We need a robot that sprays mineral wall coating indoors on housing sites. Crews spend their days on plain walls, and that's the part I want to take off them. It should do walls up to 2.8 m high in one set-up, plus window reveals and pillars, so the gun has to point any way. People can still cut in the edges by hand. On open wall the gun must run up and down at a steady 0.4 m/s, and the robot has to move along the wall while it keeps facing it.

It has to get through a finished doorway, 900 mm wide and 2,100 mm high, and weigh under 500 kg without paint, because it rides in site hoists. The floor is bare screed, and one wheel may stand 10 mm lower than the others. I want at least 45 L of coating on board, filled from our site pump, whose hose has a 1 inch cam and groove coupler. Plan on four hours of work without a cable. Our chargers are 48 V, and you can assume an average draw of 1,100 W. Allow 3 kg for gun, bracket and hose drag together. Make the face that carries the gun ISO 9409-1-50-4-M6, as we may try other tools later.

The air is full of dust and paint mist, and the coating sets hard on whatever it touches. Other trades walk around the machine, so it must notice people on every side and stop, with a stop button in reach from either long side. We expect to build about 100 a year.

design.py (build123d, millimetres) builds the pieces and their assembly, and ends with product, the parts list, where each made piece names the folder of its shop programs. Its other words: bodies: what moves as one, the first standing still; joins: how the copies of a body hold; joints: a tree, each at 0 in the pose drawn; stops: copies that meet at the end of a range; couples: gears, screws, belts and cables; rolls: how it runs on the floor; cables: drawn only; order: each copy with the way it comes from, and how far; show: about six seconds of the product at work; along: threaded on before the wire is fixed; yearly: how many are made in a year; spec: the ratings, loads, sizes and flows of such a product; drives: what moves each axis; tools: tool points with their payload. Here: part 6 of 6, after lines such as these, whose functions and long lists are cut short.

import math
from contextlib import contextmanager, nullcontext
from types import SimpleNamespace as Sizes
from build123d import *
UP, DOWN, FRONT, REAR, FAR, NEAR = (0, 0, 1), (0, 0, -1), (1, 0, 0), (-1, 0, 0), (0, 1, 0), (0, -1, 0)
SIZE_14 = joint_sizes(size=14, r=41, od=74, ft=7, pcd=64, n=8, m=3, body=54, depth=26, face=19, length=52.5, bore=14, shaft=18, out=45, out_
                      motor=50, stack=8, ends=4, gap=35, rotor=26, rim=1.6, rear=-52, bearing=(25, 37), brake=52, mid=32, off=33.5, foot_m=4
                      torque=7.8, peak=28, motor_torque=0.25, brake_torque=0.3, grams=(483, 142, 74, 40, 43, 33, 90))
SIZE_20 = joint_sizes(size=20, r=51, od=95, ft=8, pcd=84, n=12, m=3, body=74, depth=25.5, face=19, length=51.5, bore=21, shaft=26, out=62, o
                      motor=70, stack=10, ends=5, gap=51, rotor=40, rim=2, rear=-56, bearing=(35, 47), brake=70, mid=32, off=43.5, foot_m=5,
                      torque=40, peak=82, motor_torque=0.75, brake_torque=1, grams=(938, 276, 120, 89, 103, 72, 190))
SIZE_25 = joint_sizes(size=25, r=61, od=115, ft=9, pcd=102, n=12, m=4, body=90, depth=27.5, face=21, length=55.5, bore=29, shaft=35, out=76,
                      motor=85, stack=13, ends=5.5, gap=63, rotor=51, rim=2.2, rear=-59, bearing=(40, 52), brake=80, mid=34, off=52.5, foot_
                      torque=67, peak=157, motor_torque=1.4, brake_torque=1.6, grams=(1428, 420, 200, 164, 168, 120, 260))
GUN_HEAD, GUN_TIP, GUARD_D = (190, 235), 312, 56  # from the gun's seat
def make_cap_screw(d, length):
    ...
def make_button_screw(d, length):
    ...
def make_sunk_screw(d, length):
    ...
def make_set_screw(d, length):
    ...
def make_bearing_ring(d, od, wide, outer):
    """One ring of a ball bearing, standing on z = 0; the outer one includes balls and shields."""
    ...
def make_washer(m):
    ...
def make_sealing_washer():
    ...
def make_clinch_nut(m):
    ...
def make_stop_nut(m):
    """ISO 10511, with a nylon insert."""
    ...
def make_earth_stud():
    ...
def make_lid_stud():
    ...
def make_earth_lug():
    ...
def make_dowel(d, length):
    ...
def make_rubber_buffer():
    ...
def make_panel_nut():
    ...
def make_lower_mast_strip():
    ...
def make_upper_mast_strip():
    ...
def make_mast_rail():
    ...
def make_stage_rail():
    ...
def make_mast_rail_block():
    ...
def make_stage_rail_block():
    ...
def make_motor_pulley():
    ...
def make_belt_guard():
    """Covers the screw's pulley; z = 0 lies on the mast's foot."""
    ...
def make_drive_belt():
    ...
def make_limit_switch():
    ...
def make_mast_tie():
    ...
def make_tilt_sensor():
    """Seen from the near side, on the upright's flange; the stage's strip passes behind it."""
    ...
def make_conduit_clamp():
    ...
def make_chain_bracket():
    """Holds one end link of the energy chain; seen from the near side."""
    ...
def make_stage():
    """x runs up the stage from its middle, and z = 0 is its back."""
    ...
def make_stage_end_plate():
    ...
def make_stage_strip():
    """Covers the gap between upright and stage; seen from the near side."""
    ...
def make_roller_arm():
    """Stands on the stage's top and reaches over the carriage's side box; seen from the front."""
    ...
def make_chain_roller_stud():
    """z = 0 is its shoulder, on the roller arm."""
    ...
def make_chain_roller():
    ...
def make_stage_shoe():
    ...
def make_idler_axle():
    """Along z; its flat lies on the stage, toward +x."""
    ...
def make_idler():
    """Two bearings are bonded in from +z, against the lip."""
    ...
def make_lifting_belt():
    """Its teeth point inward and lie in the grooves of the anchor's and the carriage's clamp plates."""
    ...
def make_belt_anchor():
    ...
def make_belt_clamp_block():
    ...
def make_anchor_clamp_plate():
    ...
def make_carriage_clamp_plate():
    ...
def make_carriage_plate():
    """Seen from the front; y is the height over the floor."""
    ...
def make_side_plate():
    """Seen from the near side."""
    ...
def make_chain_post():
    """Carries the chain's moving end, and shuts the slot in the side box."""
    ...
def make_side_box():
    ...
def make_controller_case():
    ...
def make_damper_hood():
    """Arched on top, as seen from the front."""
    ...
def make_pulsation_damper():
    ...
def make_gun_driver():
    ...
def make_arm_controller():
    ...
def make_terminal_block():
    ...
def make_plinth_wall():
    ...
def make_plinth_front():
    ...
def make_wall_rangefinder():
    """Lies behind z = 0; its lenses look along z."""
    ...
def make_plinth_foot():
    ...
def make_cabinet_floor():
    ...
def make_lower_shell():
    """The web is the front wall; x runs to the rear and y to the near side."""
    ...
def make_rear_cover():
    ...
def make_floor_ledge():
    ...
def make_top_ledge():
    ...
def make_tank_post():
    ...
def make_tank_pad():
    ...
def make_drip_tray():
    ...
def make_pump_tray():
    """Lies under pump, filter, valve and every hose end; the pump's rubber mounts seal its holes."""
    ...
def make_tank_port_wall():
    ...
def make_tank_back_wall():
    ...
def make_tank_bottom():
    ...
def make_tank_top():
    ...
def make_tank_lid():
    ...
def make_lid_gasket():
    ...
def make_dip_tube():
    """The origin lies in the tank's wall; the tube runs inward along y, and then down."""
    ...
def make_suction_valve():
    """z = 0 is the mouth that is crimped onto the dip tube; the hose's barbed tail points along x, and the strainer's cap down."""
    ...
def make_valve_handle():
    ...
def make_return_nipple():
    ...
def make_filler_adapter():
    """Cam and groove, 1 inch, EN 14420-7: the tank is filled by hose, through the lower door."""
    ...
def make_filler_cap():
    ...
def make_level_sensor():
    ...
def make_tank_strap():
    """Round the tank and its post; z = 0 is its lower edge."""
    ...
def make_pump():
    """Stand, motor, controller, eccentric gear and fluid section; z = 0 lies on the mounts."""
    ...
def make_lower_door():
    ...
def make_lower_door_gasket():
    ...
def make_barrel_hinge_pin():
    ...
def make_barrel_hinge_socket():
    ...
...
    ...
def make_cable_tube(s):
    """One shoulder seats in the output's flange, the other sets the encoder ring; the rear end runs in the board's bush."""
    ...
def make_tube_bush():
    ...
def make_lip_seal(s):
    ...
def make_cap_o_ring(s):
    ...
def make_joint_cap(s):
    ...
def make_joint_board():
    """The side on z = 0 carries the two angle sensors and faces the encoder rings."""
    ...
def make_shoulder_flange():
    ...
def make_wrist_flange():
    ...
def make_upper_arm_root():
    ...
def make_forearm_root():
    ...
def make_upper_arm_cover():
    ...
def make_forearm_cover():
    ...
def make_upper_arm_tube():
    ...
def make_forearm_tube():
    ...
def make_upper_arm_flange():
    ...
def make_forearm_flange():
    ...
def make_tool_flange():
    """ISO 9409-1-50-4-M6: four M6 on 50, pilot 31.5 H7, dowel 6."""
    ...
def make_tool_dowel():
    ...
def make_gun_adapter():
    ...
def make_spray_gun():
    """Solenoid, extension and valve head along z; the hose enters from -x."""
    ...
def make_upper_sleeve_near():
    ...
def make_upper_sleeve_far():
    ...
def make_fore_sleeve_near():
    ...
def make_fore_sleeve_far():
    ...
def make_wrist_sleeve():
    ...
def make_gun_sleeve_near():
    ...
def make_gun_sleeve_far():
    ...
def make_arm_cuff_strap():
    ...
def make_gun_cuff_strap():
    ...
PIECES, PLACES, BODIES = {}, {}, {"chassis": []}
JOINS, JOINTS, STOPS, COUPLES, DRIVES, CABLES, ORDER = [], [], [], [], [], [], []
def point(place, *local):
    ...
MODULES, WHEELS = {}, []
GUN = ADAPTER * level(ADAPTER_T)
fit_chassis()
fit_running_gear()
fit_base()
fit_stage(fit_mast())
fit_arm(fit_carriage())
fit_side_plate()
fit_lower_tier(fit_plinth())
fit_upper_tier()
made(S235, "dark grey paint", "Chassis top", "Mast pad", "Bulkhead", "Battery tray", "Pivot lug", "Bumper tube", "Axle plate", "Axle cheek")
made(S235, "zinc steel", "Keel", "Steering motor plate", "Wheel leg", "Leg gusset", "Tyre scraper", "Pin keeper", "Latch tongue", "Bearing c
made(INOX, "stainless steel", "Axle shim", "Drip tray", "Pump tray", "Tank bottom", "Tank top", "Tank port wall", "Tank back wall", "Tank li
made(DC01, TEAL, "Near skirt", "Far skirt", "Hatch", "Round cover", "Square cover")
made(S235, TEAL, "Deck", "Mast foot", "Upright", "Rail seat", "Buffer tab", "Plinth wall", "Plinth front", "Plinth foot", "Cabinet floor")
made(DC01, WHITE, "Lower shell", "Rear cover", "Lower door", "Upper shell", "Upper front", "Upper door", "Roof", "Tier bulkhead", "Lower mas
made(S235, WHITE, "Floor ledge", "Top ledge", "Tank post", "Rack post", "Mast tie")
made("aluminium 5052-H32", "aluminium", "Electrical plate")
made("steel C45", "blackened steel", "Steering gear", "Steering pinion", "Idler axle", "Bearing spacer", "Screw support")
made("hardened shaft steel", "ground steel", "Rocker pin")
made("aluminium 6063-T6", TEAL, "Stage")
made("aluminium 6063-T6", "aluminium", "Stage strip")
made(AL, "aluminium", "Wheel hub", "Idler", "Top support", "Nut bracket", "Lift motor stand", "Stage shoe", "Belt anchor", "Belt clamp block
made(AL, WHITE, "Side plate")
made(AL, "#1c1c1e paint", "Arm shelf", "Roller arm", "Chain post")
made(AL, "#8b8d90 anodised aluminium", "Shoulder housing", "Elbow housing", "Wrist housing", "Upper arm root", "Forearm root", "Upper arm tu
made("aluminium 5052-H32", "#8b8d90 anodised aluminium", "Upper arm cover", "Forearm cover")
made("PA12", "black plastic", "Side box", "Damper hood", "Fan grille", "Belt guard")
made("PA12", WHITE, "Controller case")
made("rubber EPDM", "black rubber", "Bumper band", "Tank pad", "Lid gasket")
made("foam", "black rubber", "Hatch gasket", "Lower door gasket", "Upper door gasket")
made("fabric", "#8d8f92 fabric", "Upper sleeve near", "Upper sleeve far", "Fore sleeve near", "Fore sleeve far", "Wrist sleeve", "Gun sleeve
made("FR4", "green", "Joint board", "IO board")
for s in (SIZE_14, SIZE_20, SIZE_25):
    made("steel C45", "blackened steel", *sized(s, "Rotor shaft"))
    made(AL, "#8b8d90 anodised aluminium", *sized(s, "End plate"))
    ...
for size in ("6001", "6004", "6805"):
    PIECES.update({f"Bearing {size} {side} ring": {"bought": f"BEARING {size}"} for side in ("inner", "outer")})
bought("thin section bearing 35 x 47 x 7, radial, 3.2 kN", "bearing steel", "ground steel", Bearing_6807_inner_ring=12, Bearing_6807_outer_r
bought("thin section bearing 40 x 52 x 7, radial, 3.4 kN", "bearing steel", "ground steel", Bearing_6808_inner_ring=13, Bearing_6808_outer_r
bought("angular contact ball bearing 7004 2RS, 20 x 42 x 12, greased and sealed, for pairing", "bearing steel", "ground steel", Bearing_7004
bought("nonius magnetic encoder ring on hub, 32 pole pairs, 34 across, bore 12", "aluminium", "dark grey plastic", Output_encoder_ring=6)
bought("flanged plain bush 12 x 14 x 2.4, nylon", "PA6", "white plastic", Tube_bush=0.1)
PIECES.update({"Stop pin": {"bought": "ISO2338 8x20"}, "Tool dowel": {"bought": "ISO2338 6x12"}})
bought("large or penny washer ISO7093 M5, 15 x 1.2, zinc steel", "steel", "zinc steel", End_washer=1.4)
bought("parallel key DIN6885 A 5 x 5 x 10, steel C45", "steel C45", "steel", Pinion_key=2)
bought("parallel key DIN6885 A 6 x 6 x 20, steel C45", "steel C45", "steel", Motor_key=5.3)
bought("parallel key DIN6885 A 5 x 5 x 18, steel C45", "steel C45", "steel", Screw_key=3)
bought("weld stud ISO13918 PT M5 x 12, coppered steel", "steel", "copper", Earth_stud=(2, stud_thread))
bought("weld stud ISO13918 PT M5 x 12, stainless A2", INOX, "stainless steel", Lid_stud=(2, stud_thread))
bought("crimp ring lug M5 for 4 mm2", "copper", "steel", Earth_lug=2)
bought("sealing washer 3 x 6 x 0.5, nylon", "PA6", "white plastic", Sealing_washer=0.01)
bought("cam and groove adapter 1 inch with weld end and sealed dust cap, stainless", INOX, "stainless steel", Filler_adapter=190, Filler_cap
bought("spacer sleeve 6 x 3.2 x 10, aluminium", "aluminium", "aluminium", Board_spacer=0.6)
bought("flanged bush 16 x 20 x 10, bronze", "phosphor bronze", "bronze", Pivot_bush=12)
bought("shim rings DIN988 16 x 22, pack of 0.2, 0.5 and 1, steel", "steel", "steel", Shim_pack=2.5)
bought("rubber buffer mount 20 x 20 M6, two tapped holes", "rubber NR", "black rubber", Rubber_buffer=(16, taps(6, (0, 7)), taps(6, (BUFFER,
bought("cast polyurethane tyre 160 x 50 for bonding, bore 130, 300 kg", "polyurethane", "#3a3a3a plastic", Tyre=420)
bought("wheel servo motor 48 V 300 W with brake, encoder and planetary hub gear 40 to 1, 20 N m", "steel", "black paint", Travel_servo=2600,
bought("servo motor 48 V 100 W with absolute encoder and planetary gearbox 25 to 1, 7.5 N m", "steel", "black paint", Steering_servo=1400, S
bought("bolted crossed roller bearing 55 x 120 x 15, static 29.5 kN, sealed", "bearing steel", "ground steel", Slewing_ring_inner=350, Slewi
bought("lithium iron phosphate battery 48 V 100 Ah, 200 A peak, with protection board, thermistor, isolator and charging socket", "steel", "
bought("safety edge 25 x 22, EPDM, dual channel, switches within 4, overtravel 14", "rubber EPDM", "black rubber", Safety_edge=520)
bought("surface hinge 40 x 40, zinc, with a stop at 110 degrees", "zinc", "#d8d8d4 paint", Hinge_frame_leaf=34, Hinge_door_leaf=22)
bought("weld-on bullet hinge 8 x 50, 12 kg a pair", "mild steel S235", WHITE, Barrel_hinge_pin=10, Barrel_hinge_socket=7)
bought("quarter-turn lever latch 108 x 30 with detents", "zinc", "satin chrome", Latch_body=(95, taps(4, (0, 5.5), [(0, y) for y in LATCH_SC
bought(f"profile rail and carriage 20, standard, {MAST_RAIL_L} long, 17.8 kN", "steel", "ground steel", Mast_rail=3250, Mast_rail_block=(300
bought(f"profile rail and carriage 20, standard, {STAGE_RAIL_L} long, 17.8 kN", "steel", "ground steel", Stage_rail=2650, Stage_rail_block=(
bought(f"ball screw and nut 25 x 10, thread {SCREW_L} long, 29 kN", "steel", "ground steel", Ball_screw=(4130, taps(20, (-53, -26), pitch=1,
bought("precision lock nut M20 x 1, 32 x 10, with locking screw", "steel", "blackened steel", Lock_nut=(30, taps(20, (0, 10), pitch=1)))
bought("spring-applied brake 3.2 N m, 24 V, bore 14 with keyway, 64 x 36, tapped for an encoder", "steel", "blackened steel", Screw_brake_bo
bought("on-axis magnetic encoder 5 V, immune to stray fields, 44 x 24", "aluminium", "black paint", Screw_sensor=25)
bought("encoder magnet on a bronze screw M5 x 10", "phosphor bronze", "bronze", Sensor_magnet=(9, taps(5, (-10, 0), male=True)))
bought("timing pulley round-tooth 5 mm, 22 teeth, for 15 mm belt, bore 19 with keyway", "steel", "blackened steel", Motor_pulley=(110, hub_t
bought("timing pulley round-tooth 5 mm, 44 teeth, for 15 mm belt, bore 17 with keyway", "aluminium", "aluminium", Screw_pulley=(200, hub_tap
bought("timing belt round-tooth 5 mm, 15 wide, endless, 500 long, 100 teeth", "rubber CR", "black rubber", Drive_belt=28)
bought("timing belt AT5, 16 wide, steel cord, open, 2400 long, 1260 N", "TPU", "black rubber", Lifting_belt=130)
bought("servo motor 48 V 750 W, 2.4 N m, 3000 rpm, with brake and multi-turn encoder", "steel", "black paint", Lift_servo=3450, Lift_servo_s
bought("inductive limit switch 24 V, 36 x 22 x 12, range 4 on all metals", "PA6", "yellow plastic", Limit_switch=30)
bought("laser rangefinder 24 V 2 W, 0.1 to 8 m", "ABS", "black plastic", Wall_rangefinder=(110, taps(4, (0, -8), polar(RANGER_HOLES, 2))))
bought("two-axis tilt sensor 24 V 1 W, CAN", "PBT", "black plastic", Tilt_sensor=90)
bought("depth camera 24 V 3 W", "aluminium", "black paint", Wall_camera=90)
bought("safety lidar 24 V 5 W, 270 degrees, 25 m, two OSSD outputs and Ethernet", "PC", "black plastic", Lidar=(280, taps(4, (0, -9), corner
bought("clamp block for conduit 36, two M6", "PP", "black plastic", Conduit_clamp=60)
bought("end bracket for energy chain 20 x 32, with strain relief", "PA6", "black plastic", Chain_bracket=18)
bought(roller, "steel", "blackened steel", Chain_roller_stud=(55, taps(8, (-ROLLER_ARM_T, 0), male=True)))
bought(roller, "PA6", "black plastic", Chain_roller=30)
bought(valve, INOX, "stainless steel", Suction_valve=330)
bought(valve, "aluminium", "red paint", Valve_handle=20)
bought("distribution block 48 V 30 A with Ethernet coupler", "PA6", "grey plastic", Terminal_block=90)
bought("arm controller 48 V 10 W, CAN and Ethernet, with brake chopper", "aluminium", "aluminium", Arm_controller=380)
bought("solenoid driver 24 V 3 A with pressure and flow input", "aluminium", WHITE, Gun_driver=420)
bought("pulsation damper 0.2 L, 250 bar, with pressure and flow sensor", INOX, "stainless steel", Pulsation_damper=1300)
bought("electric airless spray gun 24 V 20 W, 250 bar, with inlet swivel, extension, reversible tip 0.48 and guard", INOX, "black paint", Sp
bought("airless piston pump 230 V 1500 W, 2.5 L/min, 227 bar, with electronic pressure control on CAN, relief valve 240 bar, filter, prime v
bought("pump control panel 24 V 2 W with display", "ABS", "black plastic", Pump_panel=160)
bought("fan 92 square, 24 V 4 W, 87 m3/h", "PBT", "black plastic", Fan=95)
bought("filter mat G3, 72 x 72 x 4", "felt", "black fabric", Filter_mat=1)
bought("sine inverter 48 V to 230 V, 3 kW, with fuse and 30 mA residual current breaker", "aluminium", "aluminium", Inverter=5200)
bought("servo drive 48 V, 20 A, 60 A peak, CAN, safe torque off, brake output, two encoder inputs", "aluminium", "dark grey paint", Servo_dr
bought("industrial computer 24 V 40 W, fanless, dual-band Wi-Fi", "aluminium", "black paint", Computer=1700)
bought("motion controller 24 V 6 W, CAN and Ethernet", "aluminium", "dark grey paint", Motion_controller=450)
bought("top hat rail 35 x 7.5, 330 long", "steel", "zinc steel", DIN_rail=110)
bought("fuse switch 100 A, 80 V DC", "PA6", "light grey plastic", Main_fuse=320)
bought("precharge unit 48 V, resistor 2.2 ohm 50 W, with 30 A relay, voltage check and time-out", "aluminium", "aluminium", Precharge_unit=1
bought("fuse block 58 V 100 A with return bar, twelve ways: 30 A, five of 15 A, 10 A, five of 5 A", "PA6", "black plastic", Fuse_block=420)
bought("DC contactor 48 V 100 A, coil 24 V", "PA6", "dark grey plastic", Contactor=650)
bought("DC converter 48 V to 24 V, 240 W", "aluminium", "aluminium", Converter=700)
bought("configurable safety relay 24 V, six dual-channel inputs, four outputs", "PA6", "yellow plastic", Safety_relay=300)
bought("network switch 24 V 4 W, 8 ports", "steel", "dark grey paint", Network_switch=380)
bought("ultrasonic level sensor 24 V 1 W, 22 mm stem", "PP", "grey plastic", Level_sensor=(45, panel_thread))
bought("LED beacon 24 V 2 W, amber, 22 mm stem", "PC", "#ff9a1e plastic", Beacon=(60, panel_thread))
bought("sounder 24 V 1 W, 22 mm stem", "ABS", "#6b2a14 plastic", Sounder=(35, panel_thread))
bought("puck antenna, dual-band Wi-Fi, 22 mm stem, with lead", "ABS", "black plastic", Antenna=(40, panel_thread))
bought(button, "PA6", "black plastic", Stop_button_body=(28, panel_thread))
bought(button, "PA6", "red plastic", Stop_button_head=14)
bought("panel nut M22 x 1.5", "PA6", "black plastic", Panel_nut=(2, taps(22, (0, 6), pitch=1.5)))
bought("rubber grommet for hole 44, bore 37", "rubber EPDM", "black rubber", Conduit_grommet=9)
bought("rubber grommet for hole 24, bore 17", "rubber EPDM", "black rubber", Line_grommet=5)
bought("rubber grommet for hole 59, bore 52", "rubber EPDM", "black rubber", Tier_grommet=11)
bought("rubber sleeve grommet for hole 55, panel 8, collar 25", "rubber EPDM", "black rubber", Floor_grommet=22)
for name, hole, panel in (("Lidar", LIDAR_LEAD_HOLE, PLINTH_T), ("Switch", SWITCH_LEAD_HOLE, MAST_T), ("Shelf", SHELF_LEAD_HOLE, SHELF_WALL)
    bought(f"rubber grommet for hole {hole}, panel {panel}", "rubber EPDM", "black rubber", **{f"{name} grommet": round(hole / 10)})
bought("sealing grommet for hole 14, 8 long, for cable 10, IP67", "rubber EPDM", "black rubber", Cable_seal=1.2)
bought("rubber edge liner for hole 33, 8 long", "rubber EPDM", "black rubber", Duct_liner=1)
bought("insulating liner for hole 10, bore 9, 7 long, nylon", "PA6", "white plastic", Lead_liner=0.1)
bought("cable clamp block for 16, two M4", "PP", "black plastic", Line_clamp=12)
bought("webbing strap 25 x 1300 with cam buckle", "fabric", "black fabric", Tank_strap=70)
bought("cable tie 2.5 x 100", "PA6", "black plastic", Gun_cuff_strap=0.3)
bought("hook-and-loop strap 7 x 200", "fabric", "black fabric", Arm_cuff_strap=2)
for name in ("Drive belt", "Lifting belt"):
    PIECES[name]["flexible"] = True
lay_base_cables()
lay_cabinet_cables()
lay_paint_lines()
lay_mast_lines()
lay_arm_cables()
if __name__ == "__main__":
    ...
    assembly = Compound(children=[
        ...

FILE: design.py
        *[place * piece for piece in [make_motor_pulley()] for place in PLACES["Motor pulley"]],  # Motor pulley
        *[place * piece for piece in [make_drive_belt()] for place in PLACES["Drive belt"]],  # Drive belt
        *[place * piece for piece in [make_belt_guard()] for place in PLACES["Belt guard"]],  # Belt guard
        *[place * piece for piece in [make_mast_rail()] for place in PLACES["Mast rail"]],  # Mast rail
        *[place * piece for piece in [make_mast_rail_block()] for place in PLACES["Mast rail block"]],  # Mast rail block
        *[place * piece for piece in [make_rubber_buffer()] for place in PLACES["Rubber buffer"]],  # Rubber buffer
        *[place * piece for piece in [make_belt_anchor()] for place in PLACES["Belt anchor"]],  # Belt anchor
        *[place * piece for piece in [make_switch_grommet()] for place in PLACES["Switch grommet"]],  # Switch grommet
        *[place * piece for piece in [make_limit_switch()] for place in PLACES["Limit switch"]],  # Limit switch
        *[place * piece for piece in [make_conduit_clamp()] for place in PLACES["Conduit clamp"]],  # Conduit clamp
        *[place * piece for piece in [make_tilt_sensor()] for place in PLACES["Tilt sensor"]],  # Tilt sensor
        *[place * piece for piece in [make_chain_bracket()] for place in PLACES["Chain bracket"]],  # Chain bracket
        *[place * piece for piece in [make_lower_mast_strip()] for place in PLACES["Lower mast strip"]],  # Lower mast strip
        *[place * piece for piece in [make_upper_mast_strip()] for place in PLACES["Upper mast strip"]],  # Upper mast strip
        *[place * piece for piece in [make_stage_shoe()] for place in PLACES["Stage shoe"]],  # Stage shoe
        *[place * piece for piece in [make_stage()] for place in PLACES["Stage"]],  # Stage
        *[place * piece for piece in [make_idler_axle()] for place in PLACES["Idler axle"]],  # Idler axle
        *[place * piece for piece in [make_idler()] for place in PLACES["Idler"]],  # Idler
        *[place * piece for piece in [make_bearing_ring(12, 28, 8, False)] for place in PLACES["Bearing 6001 inner ring"]],  # Bearing 6001 inner ring
        *[place * piece for piece in [make_bearing_ring(12, 28, 8, True)] for place in PLACES["Bearing 6001 outer ring"]],  # Bearing 6001 outer ring
        *[place * piece for piece in [make_stage_strip()] for place in PLACES["Stage strip"]],  # Stage strip
        *[place * piece for piece in [make_stage_rail()] for place in PLACES["Stage rail"]],  # Stage rail
        *[place * piece for piece in [make_stage_rail_block()] for place in PLACES["Stage rail block"]],  # Stage rail block
        *[place * piece for piece in [make_stage_end_plate()] for place in PLACES["Stage end plate"]],  # Stage end plate
        *[place * piece for piece in [make_roller_arm()] for place in PLACES["Roller arm"]],  # Roller arm
        *[place * piece for piece in [make_chain_roller_stud()] for place in PLACES["Chain roller stud"]],  # Chain roller stud
        *[place * piece for piece in [make_chain_roller()] for place in PLACES["Chain roller"]],  # Chain roller
        *[place * piece for piece in [make_carriage_plate()] for place in PLACES["Carriage plate"]],  # Carriage plate
        *[place * piece for piece in [make_arm_shelf()] for place in PLACES["Arm shelf"]],  # Arm shelf
        *[place * piece for piece in [make_shelf_grommet()] for place in PLACES["Shelf grommet"]],  # Shelf grommet
        *[place * piece for piece in [make_cable_seal()] for place in PLACES["Cable seal"]],  # Cable seal
        *[place * piece for piece in [make_wall_camera()] for place in PLACES["Wall camera"]],  # Wall camera
        *[place * piece for piece in [make_lifting_belt()] for place in PLACES["Lifting belt"]],  # Lifting belt
        *[place * piece for piece in [make_anchor_clamp_plate()] for place in PLACES["Anchor clamp plate"]],  # Anchor clamp plate
        *[place * piece for piece in [make_belt_clamp_block()] for place in PLACES["Belt clamp block"]],  # Belt clamp block
        *[place * piece for piece in [make_carriage_clamp_plate()] for place in PLACES["Carriage clamp plate"]],  # Carriage clamp plate
        *[place * piece for piece in [make_reducer_housing(SIZE_25)] for place in PLACES["Reducer housing 25"]],  # Reducer housing 25
        *[place * piece for piece in [make_reducer_output(SIZE_25)] for place in PLACES["Reducer output 25"]],  # Reducer output 25
        *[place * piece for piece in [make_reducer_input(SIZE_25)] for place in PLACES["Reducer input 25"]],  # Reducer input 25
        *[place * piece for piece in [make_lip_seal(SIZE_25)] for place in PLACES["Lip seal 25"]],  # Lip seal 25
        *[place * piece for piece in [make_rotor_shaft(SIZE_25)] for place in PLACES["Rotor shaft 25"]],  # Rotor shaft 25
        *[place * piece for piece in [make_stator(SIZE_25)] for place in PLACES["Stator 25"]],  # Stator 25
        *[place * piece for piece in [make_windings(SIZE_25)] for place in PLACES["Windings 25"]],  # Windings 25
        *[place * piece for piece in [make_rotor(SIZE_25)] for place in PLACES["Rotor 25"]],  # Rotor 25
        *[place * piece for piece in [make_end_plate(SIZE_25)] for place in PLACES["End plate 25"]],  # End plate 25
        *[place * piece for piece in [make_lead_liner()] for place in PLACES["Lead liner"]],  # Lead liner
        *[place * piece for piece in [make_bearing_ring(40, 52, 7, False)] for place in PLACES["Bearing 6808 inner ring"]],  # Bearing 6808 inner ring
        *[place * piece for piece in [make_bearing_ring(40, 52, 7, True)] for place in PLACES["Bearing 6808 outer ring"]],  # Bearing 6808 outer ring
        *[place * piece for piece in [make_brake_body(SIZE_25)] for place in PLACES["Brake body 25"]],  # Brake body 25
        *[place * piece for piece in [make_brake_disc(SIZE_25)] for place in PLACES["Brake disc 25"]],  # Brake disc 25
        *[place * piece for piece in [make_brake_hub(SIZE_25)] for place in PLACES["Brake hub 25"]],  # Brake hub 25
        *[place * piece for piece in [make_motor_encoder_ring(SIZE_25)] for place in PLACES["Motor encoder ring 25"]],  # Motor encoder ring 25
        *[place * piece for piece in [make_shoulder_flange()] for place in PLACES["Shoulder flange"]],  # Shoulder flange

        *[place * piece for piece in [make_cable_tube(SIZE_25)] for place in PLACES["Cable tube 25"]],  # Cable tube 25
        *[place * piece for piece in [make_output_encoder_ring()] for place in PLACES["Output encoder ring"]],  # Output encoder ring
        *[place * piece for piece in [make_board_spacer()] for place in PLACES["Board spacer"]],  # Board spacer
        *[place * piece for piece in [make_joint_board()] for place in PLACES["Joint board"]],  # Joint board
        *[place * piece for piece in [make_tube_bush()] for place in PLACES["Tube bush"]],  # Tube bush
        *[place * piece for piece in [make_joint_cap(SIZE_25)] for place in PLACES["Joint cap 25"]],  # Joint cap 25
        *[place * piece for piece in [make_cap_o_ring(SIZE_25)] for place in PLACES["Cap O-ring 25"]],  # Cap O-ring 25
        *[place * piece for piece in [make_sealing_washer()] for place in PLACES["Sealing washer"]],  # Sealing washer
        *[place * piece for piece in [make_shoulder_housing()] for place in PLACES["Shoulder housing"]],  # Shoulder housing
        *[place * piece for piece in [make_upper_arm_root()] for place in PLACES["Upper arm root"]],  # Upper arm root
        *[place * piece for piece in [make_upper_arm_tube()] for place in PLACES["Upper arm tube"]],  # Upper arm tube
        *[place * piece for piece in [make_upper_arm_flange()] for place in PLACES["Upper arm flange"]],  # Upper arm flange
        *[place * piece for piece in [make_elbow_housing()] for place in PLACES["Elbow housing"]],  # Elbow housing
        *[place * piece for piece in [make_reducer_housing(SIZE_20)] for place in PLACES["Reducer housing 20"]],  # Reducer housing 20
        *[place * piece for piece in [make_reducer_output(SIZE_20)] for place in PLACES["Reducer output 20"]],  # Reducer output 20
        *[place * piece for piece in [make_reducer_input(SIZE_20)] for place in PLACES["Reducer input 20"]],  # Reducer input 20
        *[place * piece for piece in [make_lip_seal(SIZE_20)] for place in PLACES["Lip seal 20"]],  # Lip seal 20
        *[place * piece for piece in [make_rotor_shaft(SIZE_20)] for place in PLACES["Rotor shaft 20"]],  # Rotor shaft 20
        *[place * piece for piece in [make_stator(SIZE_20)] for place in PLACES["Stator 20"]],  # Stator 20
        *[place * piece for piece in [make_windings(SIZE_20)] for place in PLACES["Windings 20"]],  # Windings 20
        *[place * piece for piece in [make_rotor(SIZE_20)] for place in PLACES["Rotor 20"]],  # Rotor 20
        *[place * piece for piece in [make_end_plate(SIZE_20)] for place in PLACES["End plate 20"]],  # End plate 20
        *[place * piece for piece in [make_bearing_ring(35, 47, 7, False)] for place in PLACES["Bearing 6807 inner ring"]],  # Bearing 6807 inner ring
        *[place * piece for piece in [make_bearing_ring(35, 47, 7, True)] for place in PLACES["Bearing 6807 outer ring"]],  # Bearing 6807 outer ring
        *[place * piece for piece in [make_brake_body(SIZE_20)] for place in PLACES["Brake body 20"]],  # Brake body 20
        *[place * piece for piece in [make_brake_disc(SIZE_20)] for place in PLACES["Brake disc 20"]],  # Brake disc 20
        *[place * piece for piece in [make_brake_hub(SIZE_20)] for place in PLACES["Brake hub 20"]],  # Brake hub 20
        *[place * piece for piece in [make_motor_encoder_ring(SIZE_20)] for place in PLACES["Motor encoder ring 20"]],  # Motor encoder ring 20
        *[place * piece for piece in [make_upper_arm_cover()] for place in PLACES["Upper arm cover"]],  # Upper arm cover
        *[place * piece for piece in [make_upper_sleeve_near()] for place in PLACES["Upper sleeve near"]],  # Upper sleeve near
        *[place * piece for piece in [make_forearm_root()] for place in PLACES["Forearm root"]],  # Forearm root
        *[place * piece for piece in [make_forearm_tube()] for place in PLACES["Forearm tube"]],  # Forearm tube
        *[place * piece for piece in [make_forearm_flange()] for place in PLACES["Forearm flange"]],  # Forearm flange
        *[place * piece for piece in [make_cable_tube(SIZE_20)] for place in PLACES["Cable tube 20"]],  # Cable tube 20
        *[place * piece for piece in [make_wrist_housing()] for place in PLACES["Wrist housing"]],  # Wrist housing
        *[place * piece for piece in [make_reducer_housing(SIZE_14)] for place in PLACES["Reducer housing 14"]],  # Reducer housing 14
        *[place * piece for piece in [make_reducer_output(SIZE_14)] for place in PLACES["Reducer output 14"]],  # Reducer output 14
        *[place * piece for piece in [make_reducer_input(SIZE_14)] for place in PLACES["Reducer input 14"]],  # Reducer input 14
        *[place * piece for piece in [make_lip_seal(SIZE_14)] for place in PLACES["Lip seal 14"]],  # Lip seal 14
        *[place * piece for piece in [make_rotor_shaft(SIZE_14)] for place in PLACES["Rotor shaft 14"]],  # Rotor shaft 14
        *[place * piece for piece in [make_stator(SIZE_14)] for place in PLACES["Stator 14"]],  # Stator 14
        *[place * piece for piece in [make_windings(SIZE_14)] for place in PLACES["Windings 14"]],  # Windings 14
        *[place * piece for piece in [make_rotor(SIZE_14)] for place in PLACES["Rotor 14"]],  # Rotor 14
        *[place * piece for piece in [make_end_plate(SIZE_14)] for place in PLACES["End plate 14"]],  # End plate 14
        *[place * piece for piece in [make_bearing_ring(25, 37, 7, False)] for place in PLACES["Bearing 6805 inner ring"]],  # Bearing 6805 inner ring
        *[place * piece for piece in [make_bearing_ring(25, 37, 7, True)] for place in PLACES["Bearing 6805 outer ring"]],  # Bearing 6805 outer ring
        *[place * piece for piece in [make_brake_body(SIZE_14)] for place in PLACES["Brake body 14"]],  # Brake body 14
        *[place * piece for piece in [make_brake_disc(SIZE_14)] for place in PLACES["Brake disc 14"]],  # Brake disc 14
        *[place * piece for piece in [make_brake_hub(SIZE_14)] for place in PLACES["Brake hub 14"]],  # Brake hub 14
        *[place * piece for piece in [make_motor_encoder_ring(SIZE_14)] for place in PLACES["Motor encoder ring 14"]],  # Motor encoder ring 14
        *[place * piece for piece in [make_fore_sleeve_far()] for place in PLACES["Fore sleeve far"]],  # Fore sleeve far
        *[place * piece for piece in [make_forearm_cover()] for place in PLACES["Forearm cover"]],  # Forearm cover
        *[place * piece for piece in [make_joint_cap(SIZE_20)] for place in PLACES["Joint cap 20"]],  # Joint cap 20
        *[place * piece for piece in [make_cap_o_ring(SIZE_20)] for place in PLACES["Cap O-ring 20"]],  # Cap O-ring 20
        *[place * piece for piece in [make_upper_sleeve_far()] for place in PLACES["Upper sleeve far"]],  # Upper sleeve far
        *[place * piece for piece in [make_arm_cuff_strap()] for place in PLACES["Arm cuff strap"]],  # Arm cuff strap
        *[place * piece for piece in [make_wrist_flange()] for place in PLACES["Wrist flange"]],  # Wrist flange
        *[place * piece for piece in [make_cable_tube(SIZE_14)] for place in PLACES["Cable tube 14"]],  # Cable tube 14
        *[place * piece for piece in [make_joint_cap(SIZE_14)] for place in PLACES["Joint cap 14"]],  # Joint cap 14
        *[place * piece for piece in [make_cap_o_ring(SIZE_14)] for place in PLACES["Cap O-ring 14"]],  # Cap O-ring 14
        *[place * piece for piece in [make_fore_sleeve_near()] for place in PLACES["Fore sleeve near"]],  # Fore sleeve near
        *[place * piece for piece in [make_tool_flange()] for place in PLACES["Tool flange"]],  # Tool flange
        *[place * piece for piece in [make_tool_dowel()] for place in PLACES["Tool dowel"]],  # Tool dowel
        *[place * piece for piece in [make_gun_adapter()] for place in PLACES["Gun adapter"]],  # Gun adapter
        *[place * piece for piece in [make_spray_gun()] for place in PLACES["Spray gun"]],  # Spray gun
        *[place * piece for piece in [make_wrist_sleeve()] for place in PLACES["Wrist sleeve"]],  # Wrist sleeve
        *[place * piece for piece in [make_gun_sleeve_near()] for place in PLACES["Gun sleeve near"]],  # Gun sleeve near
        *[place * piece for piece in [make_gun_sleeve_far()] for place in PLACES["Gun sleeve far"]],  # Gun sleeve far
        *[place * piece for piece in [make_gun_cuff_strap()] for place in PLACES["Gun cuff strap"]],  # Gun cuff strap
        *[place * piece for piece in [make_side_plate()] for place in PLACES["Side plate"]],  # Side plate
        *[place * piece for piece in [make_chain_post()] for place in PLACES["Chain post"]],  # Chain post
        *[place * piece for piece in [make_terminal_block()] for place in PLACES["Terminal block"]],  # Terminal block
        *[place * piece for piece in [make_arm_controller()] for place in PLACES["Arm controller"]],  # Arm controller
        *[place * piece for piece in [make_pulsation_damper()] for place in PLACES["Pulsation damper"]],  # Pulsation damper
        *[place * piece for piece in [make_gun_driver()] for place in PLACES["Gun driver"]],  # Gun driver
        *[place * piece for piece in [make_side_box()] for place in PLACES["Side box"]],  # Side box
        *[place * piece for piece in [make_controller_case()] for place in PLACES["Controller case"]],  # Controller case
        *[place * piece for piece in [make_damper_hood()] for place in PLACES["Damper hood"]],  # Damper hood
        *[place * piece for piece in [make_large_case_grommet()] for place in PLACES["Large case grommet"]],  # Large case grommet
        *[place * piece for piece in [make_small_case_grommet()] for place in PLACES["Small case grommet"]],  # Small case grommet
        *[place * piece for piece in [make_plinth_wall()] for place in PLACES["Plinth wall"]],  # Plinth wall
        *[place * piece for piece in [make_plinth_front()] for place in PLACES["Plinth front"]],  # Plinth front
        *[place * piece for piece in [make_plinth_foot()] for place in PLACES["Plinth foot"]],  # Plinth foot
        *[place * piece for piece in [make_cabinet_floor()] for place in PLACES["Cabinet floor"]],  # Cabinet floor
        *[place * piece for piece in [make_floor_grommet()] for place in PLACES["Floor grommet"]],  # Floor grommet
        *[place * piece for piece in [make_earth_stud()] for place in PLACES["Earth stud"]],  # Earth stud
        *[place * piece for piece in [make_earth_lug()] for place in PLACES["Earth lug"]],  # Earth lug
        *[place * piece for piece in [make_lidar_grommet()] for place in PLACES["Lidar grommet"]],  # Lidar grommet
        *[place * piece for piece in [make_tilt_grommet()] for place in PLACES["Tilt grommet"]],  # Tilt grommet
        *[place * piece for piece in [make_wall_rangefinder()] for place in PLACES["Wall rangefinder"]],  # Wall rangefinder
        *[place * piece for piece in [make_pump_tray()] for place in PLACES["Pump tray"]],  # Pump tray
        *[place * piece for piece in [make_mast_tie()] for place in PLACES["Mast tie"]],  # Mast tie
        *[place * piece for piece in [make_lower_shell()] for place in PLACES["Lower shell"]],  # Lower shell
        *[place * piece for piece in [make_floor_ledge()] for place in PLACES["Floor ledge"]],  # Floor ledge
        *[place * piece for piece in [make_top_ledge()] for place in PLACES["Top ledge"]],  # Top ledge
        *[place * piece for piece in [make_tank_post()] for place in PLACES["Tank post"]],  # Tank post
        *[place * piece for piece in [make_tank_pad()] for place in PLACES["Tank pad"]],  # Tank pad
        *[place * piece for piece in [make_barrel_hinge_pin()] for place in PLACES["Barrel hinge pin"]],  # Barrel hinge pin
        *[place * piece for piece in [make_hose_grommet()] for place in PLACES["Hose grommet"]],  # Hose grommet
        *[place * piece for piece in [make_lower_door()] for place in PLACES["Lower door"]],  # Lower door
        *[place * piece for piece in [make_barrel_hinge_socket()] for place in PLACES["Barrel hinge socket"]],  # Barrel hinge socket
        *[place * piece for piece in [make_lower_door_gasket()] for place in PLACES["Lower door gasket"]],  # Lower door gasket
        *[place * piece for piece in [make_fan()] for place in PLACES["Fan"]],  # Fan
        *[place * piece for piece in [make_filter_mat()] for place in PLACES["Filter mat"]],  # Filter mat
        *[place * piece for piece in [make_fan_grille()] for place in PLACES["Fan grille"]],  # Fan grille
        *[place * piece for piece in [make_pump_panel()] for place in PLACES["Pump panel"]],  # Pump panel
        *[place * piece for piece in [make_drip_tray()] for place in PLACES["Drip tray"]],  # Drip tray
        *[place * piece for piece in [make_tank_bottom()] for place in PLACES["Tank bottom"]],  # Tank bottom
        *[place * piece for piece in [make_tank_port_wall()] for place in PLACES["Tank port wall"]],  # Tank port wall
        *[place * piece for piece in [make_tank_back_wall()] for place in PLACES["Tank back wall"]],  # Tank back wall
        *[place * piece for piece in [make_dip_tube()] for place in PLACES["Dip tube"]],  # Dip tube
        *[place * piece for piece in [make_tank_top()] for place in PLACES["Tank top"]],  # Tank top
        *[place * piece for piece in [make_filler_adapter()] for place in PLACES["Filler adapter"]],  # Filler adapter
        *[place * piece for piece in [make_filler_cap()] for place in PLACES["Filler cap"]],  # Filler cap
        *[place * piece for piece in [make_return_nipple()] for place in PLACES["Return nipple"]],  # Return nipple
        *[place * piece for piece in [make_lid_stud()] for place in PLACES["Lid stud"]],  # Lid stud
        *[place * piece for piece in [make_suction_valve()] for place in PLACES["Suction valve"]],  # Suction valve
        *[place * piece for piece in [make_valve_handle()] for place in PLACES["Valve handle"]],  # Valve handle
        *[place * piece for piece in [make_level_sensor()] for place in PLACES["Level sensor"]],  # Level sensor
        *[place * piece for piece in [make_panel_nut()] for place in PLACES["Panel nut"]],  # Panel nut
        *[place * piece for piece in [make_lid_gasket()] for place in PLACES["Lid gasket"]],  # Lid gasket
        *[place * piece for piece in [make_tank_lid()] for place in PLACES["Tank lid"]],  # Tank lid
        *[place * piece for piece in [make_tank_strap()] for place in PLACES["Tank strap"]],  # Tank strap
        *[place * piece for piece in [make_pump()] for place in PLACES["Pump"]],  # Pump
        *[place * piece for piece in [make_rear_cover()] for place in PLACES["Rear cover"]],  # Rear cover
        *[place * piece for piece in [make_upper_shell()] for place in PLACES["Upper shell"]],  # Upper shell
        *[place * piece for piece in [make_tier_bulkhead()] for place in PLACES["Tier bulkhead"]],  # Tier bulkhead
        *[place * piece for piece in [make_rack_post()] for place in PLACES["Rack post"]],  # Rack post
        *[place * piece for piece in [make_upper_front()] for place in PLACES["Upper front"]],  # Upper front
        *[place * piece for piece in [make_line_clamp()] for place in PLACES["Line clamp"]],  # Line clamp
        *[place * piece for piece in [make_antenna()] for place in PLACES["Antenna"]],  # Antenna
        *[place * piece for piece in [make_tier_grommet()] for place in PLACES["Tier grommet"]],  # Tier grommet
        *[place * piece for piece in [make_inverter()] for place in PLACES["Inverter"]],  # Inverter
        *[place * piece for piece in [make_fuse_block()] for place in PLACES["Fuse block"]],  # Fuse block
        *[place * piece for piece in [make_electrical_plate()] for place in PLACES["Electrical plate"]],  # Electrical plate
        *[place * piece for piece in [make_servo_drive()] for place in PLACES["Servo drive"]],  # Servo drive
        *[place * piece for piece in [make_computer()] for place in PLACES["Computer"]],  # Computer
        *[place * piece for piece in [make_motion_controller()] for place in PLACES["Motion controller"]],  # Motion controller
        *[place * piece for piece in [make_precharge_unit()] for place in PLACES["Precharge unit"]],  # Precharge unit
        *[place * piece for piece in [make_din_rail()] for place in PLACES["DIN rail"]],  # DIN rail
        *[place * piece for piece in [make_main_fuse()] for place in PLACES["Main fuse"]],  # Main fuse
        *[place * piece for piece in [make_contactor()] for place in PLACES["Contactor"]],  # Contactor
        *[place * piece for piece in [make_converter()] for place in PLACES["Converter"]],  # Converter
        *[place * piece for piece in [make_safety_relay()] for place in PLACES["Safety relay"]],  # Safety relay
        *[place * piece for piece in [make_network_switch()] for place in PLACES["Network switch"]],  # Network switch
        *[place * piece for piece in [make_io_board()] for place in PLACES["IO board"]],  # IO board
        *[place * piece for piece in [make_stop_button_body()] for place in PLACES["Stop button body"]],  # Stop button body
        *[place * piece for piece in [make_stop_button_head()] for place in PLACES["Stop button head"]],  # Stop button head
        *[place * piece for piece in [make_roof()] for place in PLACES["Roof"]],  # Roof
        *[place * piece for piece in [make_beacon()] for place in PLACES["Beacon"]],  # Beacon
        *[place * piece for piece in [make_sounder()] for place in PLACES["Sounder"]],  # Sounder
        *[place * piece for piece in [make_conduit_grommet()] for place in PLACES["Conduit grommet"]],  # Conduit grommet
        *[place * piece for piece in [make_line_grommet()] for place in PLACES["Line grommet"]],  # Line grommet
        *[place * piece for piece in [make_upper_door()] for place in PLACES["Upper door"]],  # Upper door
        *[place * piece for piece in [make_upper_door_gasket()] for place in PLACES["Upper door gasket"]],  # Upper door gasket
        *[place * piece for piece in [make_button_screw(3, 6)] for place in PLACES["Button screw M3x6"]],  # Button screw M3x6
        *[place * piece for piece in [make_button_screw(3, 8)] for place in PLACES["Button screw M3x8"]],  # Button screw M3x8
        *[place * piece for piece in [make_button_screw(3, 12)] for place in PLACES["Button screw M3x12"]],  # Button screw M3x12
        *[place * piece for piece in [make_button_screw(4, 6)] for place in PLACES["Button screw M4x6"]],  # Button screw M4x6
        *[place * piece for piece in [make_button_screw(4, 8)] for place in PLACES["Button screw M4x8"]],  # Button screw M4x8
        *[place * piece for piece in [make_button_screw(4, 10)] for place in PLACES["Button screw M4x10"]],  # Button screw M4x10
        *[place * piece for piece in [make_button_screw(4, 16)] for place in PLACES["Button screw M4x16"]],  # Button screw M4x16
        *[place * piece for piece in [make_button_screw(5, 8)] for place in PLACES["Button screw M5x8"]],  # Button screw M5x8
        *[place * piece for piece in [make_button_screw(5, 10)] for place in PLACES["Button screw M5x10"]],  # Button screw M5x10
        *[place * piece for piece in [make_button_screw(6, 8)] for place in PLACES["Button screw M6x8"]],  # Button screw M6x8
        *[place * piece for piece in [make_button_screw(6, 10)] for place in PLACES["Button screw M6x10"]],  # Button screw M6x10
        *[place * piece for piece in [make_button_screw(6, 12)] for place in PLACES["Button screw M6x12"]],  # Button screw M6x12
        *[place * piece for piece in [make_button_screw(6, 16)] for place in PLACES["Button screw M6x16"]],  # Button screw M6x16
        *[place * piece for piece in [make_button_screw(6, 20)] for place in PLACES["Button screw M6x20"]],  # Button screw M6x20
        *[place * piece for piece in [make_button_screw(8, 12)] for place in PLACES["Button screw M8x12"]],  # Button screw M8x12
        *[place * piece for piece in [make_button_screw(8, 20)] for place in PLACES["Button screw M8x20"]],  # Button screw M8x20
        *[place * piece for piece in [make_cap_screw(3, 10)] for place in PLACES["Cap screw M3x10"]],  # Cap screw M3x10
        *[place * piece for piece in [make_cap_screw(3, 16)] for place in PLACES["Cap screw M3x16"]],  # Cap screw M3x16
        *[place * piece for piece in [make_cap_screw(3, 20)] for place in PLACES["Cap screw M3x20"]],  # Cap screw M3x20
        *[place * piece for piece in [make_cap_screw(3, 30)] for place in PLACES["Cap screw M3x30"]],  # Cap screw M3x30
        *[place * piece for piece in [make_cap_screw(3, 35)] for place in PLACES["Cap screw M3x35"]],  # Cap screw M3x35
        *[place * piece for piece in [make_cap_screw(3, 45)] for place in PLACES["Cap screw M3x45"]],  # Cap screw M3x45
        *[place * piece for piece in [make_cap_screw(3, 50)] for place in PLACES["Cap screw M3x50"]],  # Cap screw M3x50
        *[place * piece for piece in [make_cap_screw(4, 8)] for place in PLACES["Cap screw M4x8"]],  # Cap screw M4x8
        *[place * piece for piece in [make_cap_screw(4, 10)] for place in PLACES["Cap screw M4x10"]],  # Cap screw M4x10
        *[place * piece for piece in [make_cap_screw(4, 12)] for place in PLACES["Cap screw M4x12"]],  # Cap screw M4x12
        *[place * piece for piece in [make_cap_screw(4, 16)] for place in PLACES["Cap screw M4x16"]],  # Cap screw M4x16
        *[place * piece for piece in [make_cap_screw(4, 20)] for place in PLACES["Cap screw M4x20"]],  # Cap screw M4x20
        *[place * piece for piece in [make_cap_screw(4, 30)] for place in PLACES["Cap screw M4x30"]],  # Cap screw M4x30
        *[place * piece for piece in [make_cap_screw(4, 35)] for place in PLACES["Cap screw M4x35"]],  # Cap screw M4x35
        *[place * piece for piece in [make_cap_screw(4, 60)] for place in PLACES["Cap screw M4x60"]],  # Cap screw M4x60
        *[place * piece for piece in [make_cap_screw(5, 12)] for place in PLACES["Cap screw M5x12"]],  # Cap screw M5x12
        *[place * piece for piece in [make_cap_screw(5, 14)] for place in PLACES["Cap screw M5x14"]],  # Cap screw M5x14
        *[place * piece for piece in [make_cap_screw(5, 16)] for place in PLACES["Cap screw M5x16"]],  # Cap screw M5x16
        *[place * piece for piece in [make_cap_screw(5, 35)] for place in PLACES["Cap screw M5x35"]],  # Cap screw M5x35
        *[place * piece for piece in [make_cap_screw(5, 70)] for place in PLACES["Cap screw M5x70"]],  # Cap screw M5x70
        *[place * piece for piece in [make_cap_screw(6, 10)] for place in PLACES["Cap screw M6x10"]],  # Cap screw M6x10
        *[place * piece for piece in [make_cap_screw(6, 12)] for place in PLACES["Cap screw M6x12"]],  # Cap screw M6x12
        *[place * piece for piece in [make_cap_screw(6, 16)] for place in PLACES["Cap screw M6x16"]],  # Cap screw M6x16
        *[place * piece for piece in [make_cap_screw(6, 20)] for place in PLACES["Cap screw M6x20"]],  # Cap screw M6x20
        *[place * piece for piece in [make_cap_screw(6, 25)] for place in PLACES["Cap screw M6x25"]],  # Cap screw M6x25
        *[place * piece for piece in [make_cap_screw(6, 45)] for place in PLACES["Cap screw M6x45"]],  # Cap screw M6x45
        *[place * piece for piece in [make_cap_screw(6, 80)] for place in PLACES["Cap screw M6x80"]],  # Cap screw M6x80
        *[place * piece for piece in [make_cap_screw(8, 16)] for place in PLACES["Cap screw M8x16"]],  # Cap screw M8x16
        *[place * piece for piece in [make_cap_screw(8, 25)] for place in PLACES["Cap screw M8x25"]],  # Cap screw M8x25
        *[place * piece for piece in [make_cap_screw(8, 30)] for place in PLACES["Cap screw M8x30"]],  # Cap screw M8x30
        *[place * piece for piece in [make_cap_screw(12, 35)] for place in PLACES["Cap screw M12x35"]],  # Cap screw M12x35
        *[place * piece for piece in [make_clinch_nut(3)] for place in PLACES["Clinch nut M3"]],  # Clinch nut M3
        *[place * piece for piece in [make_clinch_nut(4)] for place in PLACES["Clinch nut M4"]],  # Clinch nut M4
        *[place * piece for piece in [make_sunk_screw(4, 16)] for place in PLACES["Countersunk screw M4x16"]],  # Countersunk screw M4x16
        *[place * piece for piece in [make_sunk_screw(5, 20)] for place in PLACES["Countersunk screw M5x20"]],  # Countersunk screw M5x20
        *[place * piece for piece in [make_sunk_screw(8, 20)] for place in PLACES["Countersunk screw M8x20"]],  # Countersunk screw M8x20
        *[place * piece for piece in [make_dowel(3, 8)] for place in PLACES["Dowel 3x8"]],  # Dowel 3x8
        *[place * piece for piece in [make_dowel(4, 10)] for place in PLACES["Dowel 4x10"]],  # Dowel 4x10
        *[place * piece for piece in [make_dowel(5, 10)] for place in PLACES["Dowel 5x10"]],  # Dowel 5x10
        *[place * piece for piece in [make_set_screw(4, 6)] for place in PLACES["Set screw M4x6"]],  # Set screw M4x6
        *[place * piece for piece in [make_stop_nut(4)] for place in PLACES["Stop nut M4"]],  # Stop nut M4
        *[place * piece for piece in [make_stop_nut(5)] for place in PLACES["Stop nut M5"]],  # Stop nut M5
        *[place * piece for piece in [make_washer(6)] for place in PLACES["Washer M6"]],  # Washer M6
        *[place * piece for piece in [make_washer(8)] for place in PLACES["Washer M8"]],  # Washer M8
    ])

product = {
    "name": "Wall coating spray robot",
    "yearly": 100,
    "pieces": PIECES,
    "bodies": BODIES,
    "joins": JOINS,
    "joints": JOINTS,  # the arm's ranges are those of each joint; its controller keeps it clear of the mast and of itself
    "stops": STOPS,
    "couples": COUPLES,
    "drives": DRIVES,
    "tools": [{"on": "Spray gun-1", "at": point(GUN, 0, 0, GUN_TIP), "payload_kg": 3}],
    "rolls": {"along": FRONT, "wheels": WHEELS},
    # 48 V, battery, 100 A fused (200 A peak), on 16 mm2: two contactors in series, then the inverter and the fuse block.
    #   The precharge unit bridges both contactors. The safety relay closes it first, and the contactors once the bus stands at 90 %.
    #   Each servo drive has a way and an orange pair of its own; the grey links between the drives carry only CAN and safe torque off.
    #   15 A ways, 1.5 mm2: four travel motors (8 A, 24 A peak) with encoders and brakes. 5 A ways: four steering motors (3 A, 9 A peak)
    #   with encoders. These are drives 1 to 8, one 6 mm hybrid cable each.
    #   30 A way, 4 mm2: drive 9, for the lift motor (19 A, 57 A peak) with brake and encoder by a 10 mm hybrid cable, the screw's brake
    #   by a 4 mm lead, and the screw's sensor and two limit switches by 3 mm leads. It closes both brakes once screw and motor
    #   differ by a tenth of a turn of the screw.
    #   15 A way, 1.5 mm2, arm (12 A, 25 A for a second): the 9 mm hybrid cable in the energy chain, terminal block and arm controller,
    #   then two cores and a CAN pair through the joints.
    #   Each joint's board drives its motor (9.2, 7.2 or 3.4 A), chops 48 V to 24 V for its brake, and reads both encoder rings.
    # 230 V, inverter with residual current breaker, 13 A: the pump, by a three-core cable whose earth also bonds hose and gun.
    #   The motion controller starts the pump and sets its pressure by a 4 mm CAN lead; the pump stops by itself at that pressure.
    #   Earth leads on studs of their own: inverter to bulkhead, and bulkhead to both doors and the cabinet's floor.
    # 24 V, converter on the 10 A way, ahead of the contactors: computer, motion controller, network switch, safety relay and IO board.
    #   Computer: the antenna, by a 3 mm coaxial lead. Motion controller: the tilt sensor.
    #   Each lidar: a yellow lead to the safety relay (24 V and both OSSD outputs), and a green one to the network switch.
    #   IO board: three fans, beacon, sounder, pump panel, level sensor and rangefinder.
    #   5 A way, behind the safety relay: the hybrid cable's 24 V cores, by the arm controller to camera and gun driver.
    #   Gun driver: the damper's sensors, and the gun's solenoid (0.8 A) by a 4 mm lead along the hose.
    #   Two lidars, two safety edges and two stop buttons open the safety relay. It takes the drives' torque off and drops precharge
    #   and contactors: drives, pump and gun stop, and the brakes close. The lidars' fields stop it from 0.5 m/s; inside them, or with the stage raised, it creeps at 0.1.
    # Paint: filler, 53 L tank, dip tube, shut-off valve, pump with filter and relief valve, hose in the energy chain, damper, whip hose, gun;
    #   the prime valve returns to the tank, and rinses it.
    "cables": CABLES,
    "order": ORDER,
    "show": [
        {"move": {"roll": 60, "J1": 25, "J2": -35, "J3": -45, "J4": -10, "J5": -25}, "seconds": 1.2},
        {"move": {"lift": 600}, "seconds": 1.6},
        {"move": {"J1": -5, "J5": 5, "J6": 90}, "seconds": 0.6},
        {"move": {"lift": -150}, "seconds": 1.8},
        {"move": {"lift": 0, "J1": 0, "J2": 0, "J3": 0, "J4": 0, "J5": 0, "J6": 0, **{f"{name} steer": 90 for name in MODULES}}, "seconds": 1},
    ],
    "spec": {"grams": 436000, "volts": 48, "watts": 1100, "run_hours": 4},
}
